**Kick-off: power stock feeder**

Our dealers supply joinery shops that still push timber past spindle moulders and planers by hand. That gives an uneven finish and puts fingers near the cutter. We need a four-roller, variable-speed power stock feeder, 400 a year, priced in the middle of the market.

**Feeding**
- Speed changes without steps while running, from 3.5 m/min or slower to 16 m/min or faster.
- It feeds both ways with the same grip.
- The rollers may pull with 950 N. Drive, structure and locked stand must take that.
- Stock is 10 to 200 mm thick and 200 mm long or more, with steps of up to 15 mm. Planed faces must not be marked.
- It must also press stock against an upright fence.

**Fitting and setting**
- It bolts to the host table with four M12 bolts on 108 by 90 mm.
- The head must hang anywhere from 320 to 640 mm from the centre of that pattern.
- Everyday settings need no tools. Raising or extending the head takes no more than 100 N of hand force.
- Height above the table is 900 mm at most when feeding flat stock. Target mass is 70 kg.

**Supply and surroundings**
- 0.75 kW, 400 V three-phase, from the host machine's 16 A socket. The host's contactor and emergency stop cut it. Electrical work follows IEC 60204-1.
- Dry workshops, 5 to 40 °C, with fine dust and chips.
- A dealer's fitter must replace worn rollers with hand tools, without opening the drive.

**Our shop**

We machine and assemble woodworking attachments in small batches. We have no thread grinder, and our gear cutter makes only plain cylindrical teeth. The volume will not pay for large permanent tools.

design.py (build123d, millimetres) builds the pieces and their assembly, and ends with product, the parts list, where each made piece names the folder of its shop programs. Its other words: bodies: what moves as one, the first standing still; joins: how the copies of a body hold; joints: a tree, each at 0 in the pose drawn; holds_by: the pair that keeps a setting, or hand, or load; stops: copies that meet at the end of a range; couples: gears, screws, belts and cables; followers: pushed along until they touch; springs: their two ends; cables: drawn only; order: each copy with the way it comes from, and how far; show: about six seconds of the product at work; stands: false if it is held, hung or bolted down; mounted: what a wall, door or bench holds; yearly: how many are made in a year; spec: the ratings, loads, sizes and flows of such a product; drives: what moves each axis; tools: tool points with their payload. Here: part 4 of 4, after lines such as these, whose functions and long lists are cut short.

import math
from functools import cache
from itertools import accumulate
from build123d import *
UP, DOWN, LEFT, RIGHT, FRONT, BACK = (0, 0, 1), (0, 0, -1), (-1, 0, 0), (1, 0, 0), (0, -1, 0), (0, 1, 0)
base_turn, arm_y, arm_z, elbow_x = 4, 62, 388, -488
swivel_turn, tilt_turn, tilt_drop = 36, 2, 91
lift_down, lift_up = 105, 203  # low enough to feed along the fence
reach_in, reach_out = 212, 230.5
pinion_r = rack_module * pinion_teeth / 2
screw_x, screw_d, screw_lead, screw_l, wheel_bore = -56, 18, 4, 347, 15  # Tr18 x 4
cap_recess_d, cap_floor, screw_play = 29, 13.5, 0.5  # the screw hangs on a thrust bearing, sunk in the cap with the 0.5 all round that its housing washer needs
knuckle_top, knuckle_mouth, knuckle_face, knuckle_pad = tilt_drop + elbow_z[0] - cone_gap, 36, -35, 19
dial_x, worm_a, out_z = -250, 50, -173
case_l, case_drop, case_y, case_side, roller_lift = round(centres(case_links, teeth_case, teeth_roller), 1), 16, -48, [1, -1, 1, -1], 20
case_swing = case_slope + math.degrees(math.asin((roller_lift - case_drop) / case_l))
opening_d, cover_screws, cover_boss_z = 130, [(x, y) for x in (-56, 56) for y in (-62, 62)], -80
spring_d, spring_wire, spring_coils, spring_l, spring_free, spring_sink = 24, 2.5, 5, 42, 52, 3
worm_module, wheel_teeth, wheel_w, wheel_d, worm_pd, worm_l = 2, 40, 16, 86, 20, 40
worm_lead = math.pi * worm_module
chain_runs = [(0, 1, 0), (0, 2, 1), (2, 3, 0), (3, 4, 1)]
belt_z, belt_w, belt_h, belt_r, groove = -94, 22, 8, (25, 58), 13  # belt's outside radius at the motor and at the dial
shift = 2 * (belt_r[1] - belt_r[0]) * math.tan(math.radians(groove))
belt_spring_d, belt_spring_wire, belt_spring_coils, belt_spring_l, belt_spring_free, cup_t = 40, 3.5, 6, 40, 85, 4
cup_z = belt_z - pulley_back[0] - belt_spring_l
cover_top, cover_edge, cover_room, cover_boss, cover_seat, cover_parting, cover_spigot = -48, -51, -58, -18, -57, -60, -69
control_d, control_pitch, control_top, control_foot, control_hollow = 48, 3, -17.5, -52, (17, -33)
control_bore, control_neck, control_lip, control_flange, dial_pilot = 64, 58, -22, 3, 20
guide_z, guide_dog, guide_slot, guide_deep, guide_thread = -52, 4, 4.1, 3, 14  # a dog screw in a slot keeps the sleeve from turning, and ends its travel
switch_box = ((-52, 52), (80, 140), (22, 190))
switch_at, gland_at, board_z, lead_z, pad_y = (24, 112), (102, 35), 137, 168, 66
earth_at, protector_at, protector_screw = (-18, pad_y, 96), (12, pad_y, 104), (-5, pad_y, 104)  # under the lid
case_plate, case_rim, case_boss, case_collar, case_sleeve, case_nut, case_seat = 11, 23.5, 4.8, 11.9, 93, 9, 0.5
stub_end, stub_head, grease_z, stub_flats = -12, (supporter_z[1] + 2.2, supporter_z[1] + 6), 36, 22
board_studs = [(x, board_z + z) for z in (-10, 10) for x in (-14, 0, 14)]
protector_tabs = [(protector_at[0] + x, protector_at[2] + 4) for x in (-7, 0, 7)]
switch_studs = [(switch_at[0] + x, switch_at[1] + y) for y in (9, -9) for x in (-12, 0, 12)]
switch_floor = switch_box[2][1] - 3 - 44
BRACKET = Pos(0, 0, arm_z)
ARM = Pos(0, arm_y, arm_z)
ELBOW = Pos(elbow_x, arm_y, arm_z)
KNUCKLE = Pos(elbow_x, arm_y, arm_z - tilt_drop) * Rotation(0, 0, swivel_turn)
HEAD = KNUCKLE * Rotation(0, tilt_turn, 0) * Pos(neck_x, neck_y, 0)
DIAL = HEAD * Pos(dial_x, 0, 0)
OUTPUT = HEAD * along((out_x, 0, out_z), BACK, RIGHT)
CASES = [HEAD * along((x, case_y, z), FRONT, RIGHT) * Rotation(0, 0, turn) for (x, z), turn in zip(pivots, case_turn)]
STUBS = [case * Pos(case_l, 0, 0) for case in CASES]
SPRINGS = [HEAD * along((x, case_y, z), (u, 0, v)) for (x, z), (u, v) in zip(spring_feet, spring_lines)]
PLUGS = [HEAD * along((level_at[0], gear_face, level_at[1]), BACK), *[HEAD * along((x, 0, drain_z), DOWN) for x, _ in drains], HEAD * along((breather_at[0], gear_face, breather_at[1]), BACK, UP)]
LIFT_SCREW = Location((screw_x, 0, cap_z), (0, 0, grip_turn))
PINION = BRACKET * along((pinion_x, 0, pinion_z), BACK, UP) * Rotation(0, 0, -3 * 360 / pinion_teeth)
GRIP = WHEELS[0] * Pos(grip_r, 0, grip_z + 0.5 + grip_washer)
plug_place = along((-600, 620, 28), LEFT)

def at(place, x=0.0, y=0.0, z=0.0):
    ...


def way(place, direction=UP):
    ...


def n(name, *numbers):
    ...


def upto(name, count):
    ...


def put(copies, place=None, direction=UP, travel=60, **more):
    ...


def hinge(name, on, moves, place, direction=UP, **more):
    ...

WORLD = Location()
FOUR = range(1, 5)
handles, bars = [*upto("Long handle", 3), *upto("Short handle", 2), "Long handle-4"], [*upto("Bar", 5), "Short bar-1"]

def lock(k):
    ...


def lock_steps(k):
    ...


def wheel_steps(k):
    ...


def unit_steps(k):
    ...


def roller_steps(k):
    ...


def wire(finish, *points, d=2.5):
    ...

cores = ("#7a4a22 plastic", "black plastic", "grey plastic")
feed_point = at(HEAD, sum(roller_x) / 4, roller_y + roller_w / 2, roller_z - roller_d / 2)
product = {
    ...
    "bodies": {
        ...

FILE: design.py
        "lift balls": ["Lift bearing balls-1"],
        "grip": ["Grip-1"],
        "bracket": ["Bracket-1", "Lead nut-1", "Guide strip-1", "Lift key-1", "Key screw-1", "Pinion screw-1", "Pinion nut-1", "Pinion lock-1", *lock(4), *lock(5)],
        "pinion": ["Pinion shaft-1", "Handwheel-2", "Wheel hub-2", "Wheel pin-2"],
        "arm": ["Arm-1", "Rack-1", *upto("Rack screw", 3)],
        "elbow": ["Elbow-1", "Elbow screw-1"],
        "knuckle": ["Knuckle-1", *lock(2)],
        "collar": ["Collar-1", "Collar strap-1", "Collar bolt-1", *lock(3), *lock(6)],
        "head": ["Housing-1", "Rear cover-1", *upto("Rear screw", 3), "Mesh strip-1", *upto("Mesh screw", 3), "Data plate-1", *upto("Brush holder", 2), *upto("Brush back", 2), *upto("Brush", 2), *upto("Brush screw", 4), "Neck flange-1", "Neck-1",
                 *upto("Neck screw", 4), *upto("Cover screw", 8), "Motor frame-1", "Motor stator-1", "Motor cowl-1", "Fan bearing outer-1", *upto("Cowl screw", 3), *upto("Motor screw", 4), "Switch box-1", "Switch lid-1",
                 *upto("Lid screw", 4), "Terminal board-1", "Earth screw-1", "Earth washer-1", "Earth terminal-1", "Thermal protector-1", "Protector screw-1",
                 "Switch body-1", "Switch plate-1", *upto("Switch screw", 4), "Cable gland-1", "Spare gland-1", "Neck bearing outer-1", "Bearing outer-1", "Wheel bearing outer-1", "Belt-1",
                 "Dial cover-1", "Guide screw-1", "Index plate-1", *upto("Index screw", 2), "Worm bearing outer-1", "Bore circlip-1", "Worm seal-1", "Output bearing outer-1", "Gear cover-1", "O-ring-1", "Output seal-1", *upto("Gear screw", 4),
                 *upto("Sealing ring", 4), *upto("Oil plug", 3), "Breather-1", *upto("Tensioner spacer", 3), *upto("Tensioner", 3), *upto("Tensioner washer", 3), *upto("Tensioner screw", 3), *upto("Case liner", 8),
                 "First chain-1", "Second chain-1", "Third chain-1", "Fourth chain-1", *upto("Stop pin", 4), *upto("Roller spring", 4)],
        "switch": ["Switch knob-1"],
        "rotor": ["Motor rotor-1", "Fan bearing inner-1", "Neck bearing inner-1", "Fixed cone-1", "Cone key-1", "Cone circlip-1", "Spring cup-1", "Belt spring-1"],
        "sprung cone": ["Sliding cone-1", "Cone bush-1"],
        "worm": ["Worm shaft-1", "Worm bearing inner-1", "Bearing inner-1", "Fixed cone-2", "Cone key-2"],
        "speed cone": ["Sliding cone-2", "Cone bush-2", "Thrust race-1"],
        "control": ["Control sleeve-1", "Thrust seat-1"],
        "dial": ["Control screw-1", "Dial-1", "Dial plate-1", *upto("Dial screw", 2)],
        "output": ["Output shaft-1", "Worm wheel-1", "Output bearing inner-1", "Wheel bearing inner-1", "Output sprocket-1", "Shear pin-1", "Wheel key-1", "Rear circlip-5"],
        **{f"case {k}": [*[f"{name}-{k}" for name in ("Sprocket case", "Case circlip", "Case chain", "Chain cover", "Roller shaft", "Spring washer", "Roller nut", "Grease nipple")],
                         *[f"{name}-{i}" for name in ("Pivot bush", "Guard screw") for i in (2 * k - 1, 2 * k)]] for k in FOUR},
        **{f"pivot {k}": [f"{name}-{k}" for name in ("Pivot shaft", "Pivot sprocket", "Case sprocket", "Key", "Short key", "Front circlip", "Rear circlip")] for k in FOUR},
        **{f"roller {k}": [*[f"{name}-{k}" for name in ("Supporter", "Roller sprocket", "Roller hub", "Tyre")], *[f"{name}-{i}" for name in ("Roller bush", "Roller washer", "Roller screw") for i in (2 * k - 1, 2 * k)],
                           *n("Sprocket screw", *range(4 * k - 3, 4 * k + 1))] for k in FOUR},
    },
    # Thread-locking compound goes on the dial's guide screw, the cap's set screw, and the key, neck, motor, rack, gear, guard and sprocket screws
    "joins": [
        *[[f"Handwheel-{k}", f"Wheel hub-{k}", "overmould"] for k in (1, 2)], *[[f"Wheel pin-{k}", f"Wheel hub-{k}", "press"] for k in (1, 2)],
        *[[a, b, "stake"] for a, b in zip(bars, handles)],  # the upset ends keep each bar captive, but free to slide
        ["Data plate-1", "Housing-1", "glue"], ["Guide strip-1", "Bracket-1", "snap"], *[[f"Brush back-{k}", f"{name}-{k}", "crimp"] for name in ("Brush holder", "Brush") for k in (1, 2)],
        *[[a, b, "press"] for a, b in (  # the neck's bearing and the fixed cones are warmed and slid up to their shoulders, so no force goes through any balls
            ("Fixed cone-1", "Motor rotor-1"), ("Fixed cone-2", "Worm shaft-1"), ("Shear pin-1", "Output shaft-1"),
            ("Lead nut-1", "Bracket-1"), ("Neck bearing inner-1", "Motor rotor-1"), ("Bearing inner-1", "Worm shaft-1"), ("Wheel bearing inner-1", "Output shaft-1"), ("Worm bearing outer-1", "Housing-1"),
            ("Output bearing inner-1", "Output shaft-1"), ("Worm seal-1", "Housing-1"), ("Output seal-1", "Gear cover-1"), ("Thrust race-1", "Sliding cone-2"))],
        *[[f"Cone bush-{k}", f"Sliding cone-{k}", "press"] for k in (1, 2)], *[[liner, "Housing-1", "press"] for liner in upto("Case liner", 8)],
        *[[f"Stop pin-{k}", "Housing-1", "press"] for k in FOUR], *[[f"Tyre-{k}", f"Roller hub-{k}", "overmould"] for k in FOUR],
        *[[f"{inner}-{i}", f"{outer}-{(i + 1) // 2}", "press"] for inner, outer in (("Pivot bush", "Sprocket case"), ("Roller bush", "Supporter")) for i in range(1, 9)],
    ],
    "joints": [
        hinge("swing", "base", "column", WORLD, holds_by=["Base-1", "Column-1"], after={"lift": 100}),
        hinge("lift wheel", "column", "lift screw", LIFT_SCREW, range=[-lift_up * 360 / screw_lead, lift_down * 360 / screw_lead], holds_by=["Bracket-1", "Column-1"]),  # its thread locks itself too
        hinge("lift balls", "column", "lift balls", LIFT_SCREW * Pos(0, 0, cap_floor)),
        hinge("grip", "lift screw", "grip", GRIP),
        {**hinge("lift", "column", "bracket", BRACKET), "type": "slide", "range": [-lift_down, lift_up], "holds_by": ["Bracket-1", "Column-1"]},
        hinge("reach wheel", "bracket", "pinion", PINION * Pos(0, 0, arm_y), range=[math.degrees(mm / pinion_r) for mm in (-reach_out, reach_in)]),
        {**hinge("reach", "bracket", "arm", ARM, LEFT), "type": "slide", "range": [-reach_in, reach_out], "holds_by": ["Bracket-1", "Arm-1"]},
        hinge("roll", "arm", "elbow", ELBOW, RIGHT, holds_by=["Elbow-1", "Arm-1"], after={"lift": 200}),
        # Swivel and tilt hold by their cones, which the handles draw in through these washers
        hinge("swivel", "elbow", "knuckle", KNUCKLE * Pos(0, 0, knuckle_top), range=[-30, 186], after={"lift": 200, "reach": 200}, holds_by=["Lock washer-2", "Elbow-1"]),
        # The tilt is widest with the head turned to -90; with the head at 90 it runs from -10, and at 88 the rollers face the fence
        hinge("tilt", "knuckle", "collar", KNUCKLE * Pos(0, knuckle_mouth, 0), BACK, range=[-24, 106.5], holds_by=["Lock washer-3", "Knuckle-1"], after={"lift": 200, "reach": 200, "head turn": -90}),
        hinge("head turn", "collar", "head", HEAD, range=[-137, 90], after={"lift": 100, "reach": 200}, holds_by=["Collar-1", "Neck-1"]),  # the dial passes under the tilt lock
        hinge("switch", "head", "switch", HEAD * Pos(*switch_at, switch_box[2][1]), DOWN, range=[-60, 60], holds_by=["Switch knob-1", "Switch body-1"]),
        hinge("motor", "head", "rotor", HEAD),
        {**hinge("sprung cone", "rotor", "sprung cone", HEAD * Pos(0, 0, belt_z)), "type": "slide", "range": [0, shift]},
        hinge("worm", "head", "worm", DIAL * Pos(0, 0, out_z)),
        # Clockwise is faster. The sprung belt presses the screw's collar against the cover's lip, and the thread locks itself
        hinge("dial", "head", "dial", DIAL * Pos(0, 0, (control_lip + cover_boss) / 2), range=[-shift * 360 / control_pitch, 0], holds_by=["Control screw-1", "Dial cover-1"]),
        {**hinge("control", "head", "control", DIAL * Pos(0, 0, guide_z)), "type": "slide", "range": [0, shift]},
        {**hinge("speed cone", "worm", "speed cone", DIAL * Pos(0, 0, belt_z)), "type": "slide", "range": [0, shift]},
        hinge("output", "head", "output", OUTPUT),
        *[hinge(f"suspension {k}", "head", f"case {k}", CASES[k - 1], (0, 0, case_side[k - 1]), range=[0, case_swing]) for k in FOUR],
        *[hinge(f"pivot {k}", "head", f"pivot {k}", CASES[k - 1] * Pos(0, 0, -case_sleeve / 2), DOWN) for k in FOUR],
        *[hinge(f"roller {k}", f"case {k}", f"roller {k}", STUBS[k - 1] * Pos(0, 0, grease_z), DOWN) for k in FOUR],
    ],
    "stops": [
        *[{"joint": "lift", "at": end, "between": ["Lift key-1", "Column-1"]} for end in (-lift_down, lift_up)],
        {"joint": "reach", "at": -reach_in, "between": ["Elbow-1", "Bracket-1"]}, {"joint": "reach", "at": reach_out, "between": ["Rack-1", "Pinion shaft-1"]},
        *[{"joint": "control", "at": end, "between": ["Guide screw-1", "Control sleeve-1"]} for end in (0, shift)],
        *[{"joint": f"suspension {k}", "at": end, "between": [f"Sprocket case-{k}", f"Stop pin-{k}"]} for k in FOUR for end in (0, case_swing)],
    ],
    "couples": [
        {"follows": "lift", "drive": "lift wheel", "ratio": -screw_lead / 360, "between": ["Lead nut-1", "Lead screw-1"]},
        {"follows": "reach", "drive": "reach wheel", "ratio": -math.radians(pinion_r), "between": ["Rack-1", "Pinion shaft-1"]},
        {"follows": "control", "drive": "dial", "ratio": -control_pitch / 360, "between": ["Control sleeve-1", "Control screw-1"]},
        {"follows": "worm", "drive": "motor", "between": ["Fixed cone-2", "Fixed cone-1"], "belt": "Belt-1"},  # at the slowest feed; the dial takes the ratio from 0.41 to 2.43
        {"follows": "output", "drive": "worm", "ratio": -1 / wheel_teeth, "between": ["Worm wheel-1", "Worm shaft-1"]},
        *[{"follows": f"pivot {b}", "drive": f"pivot {a}" if a else "output", "between": [f"Pivot sprocket-{b}", f"Pivot sprocket-{a}" if a else "Output sprocket-1"], "belt": f"{name} chain-1"}
          for (a, b, _), name in zip(chain_runs, ("First", "Second", "Third", "Fourth"))],
        *[{"follows": f"roller {k}", "drive": f"pivot {k}", "between": [f"Roller sprocket-{k}", f"Case sprocket-{k}"], "belt": f"Case chain-{k}"} for k in FOUR],
    ],
    "followers": [{"joint": "speed cone", "between": ["Thrust race-1", "Thrust seat-1"], "toward": 1}, {"joint": "sprung cone", "between": ["Sliding cone-1", "Belt-1"], "toward": 1}],
    "springs": [{"copy": "Belt spring-1", "from": ["rotor", at(HEAD, z=cup_z)], "to": ["sprung cone", at(HEAD, z=cup_z + belt_spring_l)]},
                *[{"copy": f"Roller spring-{k}", "from": [f"case {k}", at(place)], "to": ["head", at(place, z=spring_l)]} for k, place in zip(FOUR, SPRINGS)]],
    "drives": [{"joint": "motor", "by": ["Motor stator-1", "Motor rotor-1"], "rated": 5.1, "peak": 11, "speed": 8400, "brake": False}],
    "tools": [{"on": "Housing-1", "at": feed_point, "payload_kg": 0}],  # under the rollers; the table carries the work
    # Supply: 400 V three-phase and earth, 1.9 A (9 A at the start), from the host machine's fused 16 A socket, which its contactor and emergency stop cut.
    # The one load is the motor: plug, 4 x 1.5 mm2 cable, gland, cam switch (forward, off, reverse: it swaps two phases), lower studs, windings, upper studs, and the protector, which is the star point.
    # The earth core goes to its own screw on the motor's frame. There is no brake, encoder, sensor or board; the fan sits on the rotor.
    "cables": [
        {"d": 9, "finish": "black rubber", "through": [  # it hangs free behind the head, and the bight on the table is its slack
            ["base", at(plug_place), way(plug_place, DOWN)], ["base", [-480, 620, 4.5], list(RIGHT)], ["base", [-370, 510, 4.5], list(FRONT)], ["base", [-470, 410, 4.5], list(LEFT)], ["base", [-545, 400, 80], list(UP)],
            *[["head", at(HEAD, *p), way(HEAD, d)] for p, d in (((95, 190, -40), UP), ((120, 142, 25), (0, -0.96, 0.28)), ((80, *gland_at), LEFT), ((40, *gland_at), LEFT))]]},
        *[wire(finish, ((40, gland_at[0] + 2.6 * (k - 1), gland_at[1] + 1.5), LEFT), ((x - 8, y, 100), UP), ((x, y, switch_floor - 4), UP)) for k, (finish, (x, y)) in enumerate(zip(cores, switch_studs[:3]))],
        wire("#7cb518 plastic", ((40, gland_at[0], gland_at[1] - 2), LEFT), ((-10, 100, 75), UP), ((earth_at[0] - 4, 80, earth_at[2]), FRONT), ((earth_at[0] - 4, pad_y + 0.8, earth_at[2]), FRONT)),
        *[wire(finish, ((x, y, switch_floor - 4), DOWN), ((u, 82, v), FRONT)) for finish, (x, y), (u, v) in zip(cores, switch_studs[3:], board_studs[:3])],
        *[wire(finish, ((u, 80, v), (0.6, 0, 0.8)), ((u + 6, 80, v + 20), UP), ((u / 4, 80, 164), UP), ((u / 4, pad_y, lead_z + 2), FRONT), ((u / 4, 53, lead_z + 2), FRONT), d=2) for finish, (u, v) in zip(cores, board_studs[:3])],
        *[wire(finish, ((u, 80, v), UP), ((u / 4, pad_y, lead_z - 2), FRONT), ((u / 4, 53, lead_z - 2), FRONT), d=2) for finish, (u, v) in zip(cores, board_studs[3:])],
        *[wire("white plastic", ((u, 82, v), BACK), ((u - 4, 91, v - 14), DOWN), ((x, 91, z + 10), DOWN), ((x, pad_y + 17, z), FRONT), d=2) for (u, v), (x, z) in zip(board_studs[3:], protector_tabs)],
    ],
    "order": [
        put("Base-1"), put("Column-1", WORLD, UP, 100), *lock_steps(1),
        {"group": "bracket", "steps": [put("Bracket-1"), put("Lead nut-1", WORLD, DOWN, 140), put("Guide strip-1", WORLD, RIGHT, 30)]},
        put("Lift key-1", WORLD, LEFT, 15), put("@bracket", WORLD, UP, 380), put("Key screw-1", WORLD, LEFT, 30), *lock_steps(4),
        put("Lead screw-1", WORLD, UP, 140, lead=screw_lead, at=at(LIFT_SCREW)), put("Thrust washer-1", WORLD, UP, 60), put("Cap-1", WORLD, UP, 60), put("Cap set screw-1", WORLD, BACK, 15), put(["Lift bearing seat-1", "Lift bearing balls-1", "Lift bearing race-1"], WORLD, UP, 40),
        *wheel_steps(1), put("Grip nut-1", WORLD, DOWN, 22), put("Grip washer-1", WORLD, UP, 10), put("Grip-1", WORLD, UP, 20), put("Grip screw-1", WORLD, UP, 80),
        {"group": "arm", "steps": [put("Arm-1"), put("Rack-1", WORLD, DOWN, 20), put(upto("Rack screw", 3), WORLD, UP, 70)]}, put("@arm", WORLD, LEFT, 450), *lock_steps(5),
        put("Pinion shaft-1", WORLD, BACK, 90), put("Pinion screw-1", WORLD, DOWN, 30), put("Pinion nut-1", WORLD, DOWN, 20), put("Pinion lock-1", WORLD, RIGHT, 50), *wheel_steps(2),
        put("Elbow-1", WORLD, LEFT, 90), put("Elbow screw-1", WORLD, DOWN, 70), put("Knuckle-1", WORLD, DOWN, 45), *lock_steps(2), put("Collar-1", KNUCKLE, BACK, 45), *lock_steps(3),
        {"group": "head", "steps": [
            put("Housing-1"), put(upto("Stop pin", 4), HEAD, FRONT, 100), put(n("Case liner", 1, 3, 5, 7), HEAD, FRONT, 110), put(n("Case liner", 2, 4, 6, 8), HEAD, BACK, 80),
            put(["Worm bearing inner-1", "Worm bearing outer-1"], HEAD, UP, 160),
            {"group": "output", "steps": [put("Output shaft-1"), put("Wheel key-1", OUTPUT, RIGHT, 10), put("Worm wheel-1", OUTPUT, UP, 100), put(["Wheel bearing inner-1", "Wheel bearing outer-1"], OUTPUT, UP, 60),
                                          put(["Output bearing inner-1", "Output bearing outer-1"], OUTPUT, DOWN, 15)]}, put("@output", HEAD, BACK, 150),
            {"group": "gear cover", "steps": [put("Gear cover-1"), put("O-ring-1", HEAD, FRONT, 15), put("Output seal-1", HEAD, BACK, 15)]},
            put("@gear cover", HEAD, BACK, 90), put(upto("Gear screw", 4), HEAD, BACK, 90),
            {"group": "worm", "steps": [put("Worm shaft-1"), put(["Bearing inner-1", "Bearing outer-1"], HEAD, UP, 110)]}, put("@worm", HEAD, UP, 160, lead=worm_lead, at=at(DIAL)),
            put("Bore circlip-1", HEAD, UP, 100), put("Worm seal-1", HEAD, UP, 100),
            put("Cone key-2", HEAD, RIGHT, 10), put("Fixed cone-2", HEAD, UP, 90),  # the worm's foot stands on an anvil of 8, through its open drain hole, so its bearings take no force
            *[put(copy, place, UP, 70) for k, (plug, place) in enumerate(zip((*upto("Oil plug", 3), "Breather-1"), PLUGS)) for copy in (f"Sealing ring-{k + 1}", plug)],
            put("Output sprocket-1", HEAD, BACK, 65), put("Shear pin-1", OUTPUT, RIGHT, 30), put("Rear circlip-5", HEAD, BACK, 35),
            *[step for k in FOUR for step in unit_steps(k)],
            *[put(f"{name} chain-1", in_place="threaded") for name in ("First", "Third", "Second", "Fourth")],
            *[put(upto(name, 3), HEAD, BACK, 80) for name in ("Tensioner spacer", "Tensioner", "Tensioner washer", "Tensioner screw")],
            {"group": "motor", "steps": [
                put(["Motor frame-1", "Motor stator-1", "Motor rotor-1", "Fan bearing inner-1", "Fan bearing outer-1", "Motor cowl-1", *upto("Cowl screw", 3), "Switch box-1", "Terminal board-1"]),
                put("Neck-1", HEAD, DOWN, 220), put(upto("Motor screw", 4), HEAD, DOWN, 30), put(["Neck bearing inner-1", "Neck bearing outer-1"], HEAD, DOWN, 140), put("Neck flange-1", HEAD, DOWN, 130), put(upto("Neck screw", 4), HEAD, DOWN, 35),
                put("Cone key-1", HEAD, RIGHT, 10), put("Fixed cone-1", HEAD, DOWN, 110),
                {"group": "sprung cone", "steps": [put("Sliding cone-1"), put("Cone bush-1", HEAD, DOWN, 50)]}, put("@sprung cone", HEAD, DOWN, 70), put("Belt spring-1", HEAD, DOWN, 60),
                put("Spring cup-1", HEAD, DOWN, 20), put("Cone circlip-1", HEAD, DOWN, 12),
                *[put(f"{name}-1", HEAD, BACK, 85) for name in ("Earth terminal", "Earth washer", "Earth screw", "Thermal protector", "Protector screw")],
                put("Switch body-1", HEAD, BACK, 60), put("Switch plate-1", HEAD, UP, 15), put(upto("Switch screw", 4), HEAD, UP, 20),
                put("Switch knob-1", HEAD, UP, 35), put("Cable gland-1", HEAD, RIGHT, 20), put("Spare gland-1", HEAD, LEFT, 20), put("Switch lid-1", HEAD, BACK, 20), put(upto("Lid screw", 4), HEAD, BACK, 20)]},

            # The belt lies loose in the box, clear of the worm's shaft, while the motor's pulley is lowered through it. Its step is where it is drawn into that groove through
            # the rear window and lifted over the worm's shaft through the dial's opening. To change it, the head is set on the table and the lift raises the motor
            put("@motor", HEAD, UP, 110), *[put(f"Cover screw-{k + 1}", path=[way(HEAD, (0, 0, 31)), way(HEAD, (math.copysign(60, x), 0, 0))]) for k, (x, _) in enumerate(cover_screws)], put("Belt-1", in_place="threaded"),
            {"group": "speed cone", "steps": [put("Sliding cone-2"), put("Cone bush-2", HEAD, UP, 50), put(["Thrust race-1", "Thrust seat-1"], HEAD, UP, 40)]}, put("@speed cone", HEAD, UP, 70),
            {"group": "dial cover", "steps": [put("Dial cover-1"), put("Control screw-1", HEAD, DOWN, 65), put("Control sleeve-1", HEAD, DOWN, 45, lead=control_pitch, at=at(DIAL)), put("Guide screw-1", HEAD, RIGHT, 50), put("Index plate-1", HEAD, UP, 15), put(upto("Index screw", 2), HEAD, UP, 15)]},
            put("@dial cover", HEAD, UP, 55), put(n("Cover screw", 5, 6, 7, 8), HEAD, UP, 30),
            put("Dial-1", HEAD, UP, 30), put("Dial plate-1", HEAD, UP, 10), put(upto("Dial screw", 2), HEAD, UP, 20),
            *[step for k in (1, 2) for step in ({"group": f"brush {k}", "steps": [put(f"Brush holder-{k}"), put([f"Brush back-{k}", f"Brush-{k}"], HEAD, FRONT, 100)]}, put(f"@brush {k}", HEAD, DOWN, 20))], put(upto("Brush screw", 4), HEAD, DOWN, 55),
            *[step for k in FOUR for step in roller_steps(k)],
            put("Mesh strip-1", HEAD, FRONT, 20), put(upto("Mesh screw", 3), HEAD, FRONT, 15), put("Data plate-1", HEAD, UP, 10), put("Rear cover-1", HEAD, BACK, 20), put(upto("Rear screw", 3), HEAD, BACK, 25)]},
        put("@head", HEAD, BACK, 260), put("Collar strap-1", HEAD, BACK, 70), put("Collar bolt-1", HEAD, BACK, 55), *lock_steps(6), put("Plug-1", WORLD, UP, 60),
    ],
    "show": [
        {"move": {"lift wheel": -60 * 360 / screw_lead, "reach wheel": -675, "swing": 15, "swivel": 20, "tilt": -tilt_turn, "head turn": -20}, "seconds": 1.2},
        {"move": {"lift wheel": 10 * 360 / screw_lead, **{f"suspension {k}": case_swing / 2 for k in FOUR}, "switch": 60}, "seconds": 0.7},
        {"move": {"motor": 360 * 90, "dial": -900}, "seconds": 1.1, "steady": True},  # the dial is only turned while the belt runs
        {"move": {"motor": 360 * 180, "dial": 0}, "seconds": 1.1, "steady": True},
        {"move": {"lift wheel": -180 * 360 / screw_lead, **{f"suspension {k}": 0 for k in FOUR}, "switch": 0, "swivel": 0, "head turn": 89, "roll": 10}, "seconds": 1.2},
        {"move": {"tilt": 90 - tilt_turn, "roll": 0}, "seconds": 0.7},
        {"move": {"lift wheel": 100 * 360 / screw_lead}, "seconds": 0.8},
    ],
    "stands": False, "mounted": ["Base-1"],
    "spec": {"grams": 70000, "volts": 400, "watts": 750, "mates": [["Base-1", "holes 108"]],
             "work": [{"drive": "lift wheel", "by": "hand", "out": "lift", "travel": lift_down + lift_up, "newtons": 1400},  # at full reach, where the head cocks the sleeves
                      {"drive": "reach wheel", "by": "hand", "out": "reach", "travel": 430, "newtons": 650}],
             "loads": [{"on": "Housing-1", "newtons": 950, "way": way(HEAD, RIGHT), "at": feed_point}]},  # the pull at which the tyres slip, estimated
}
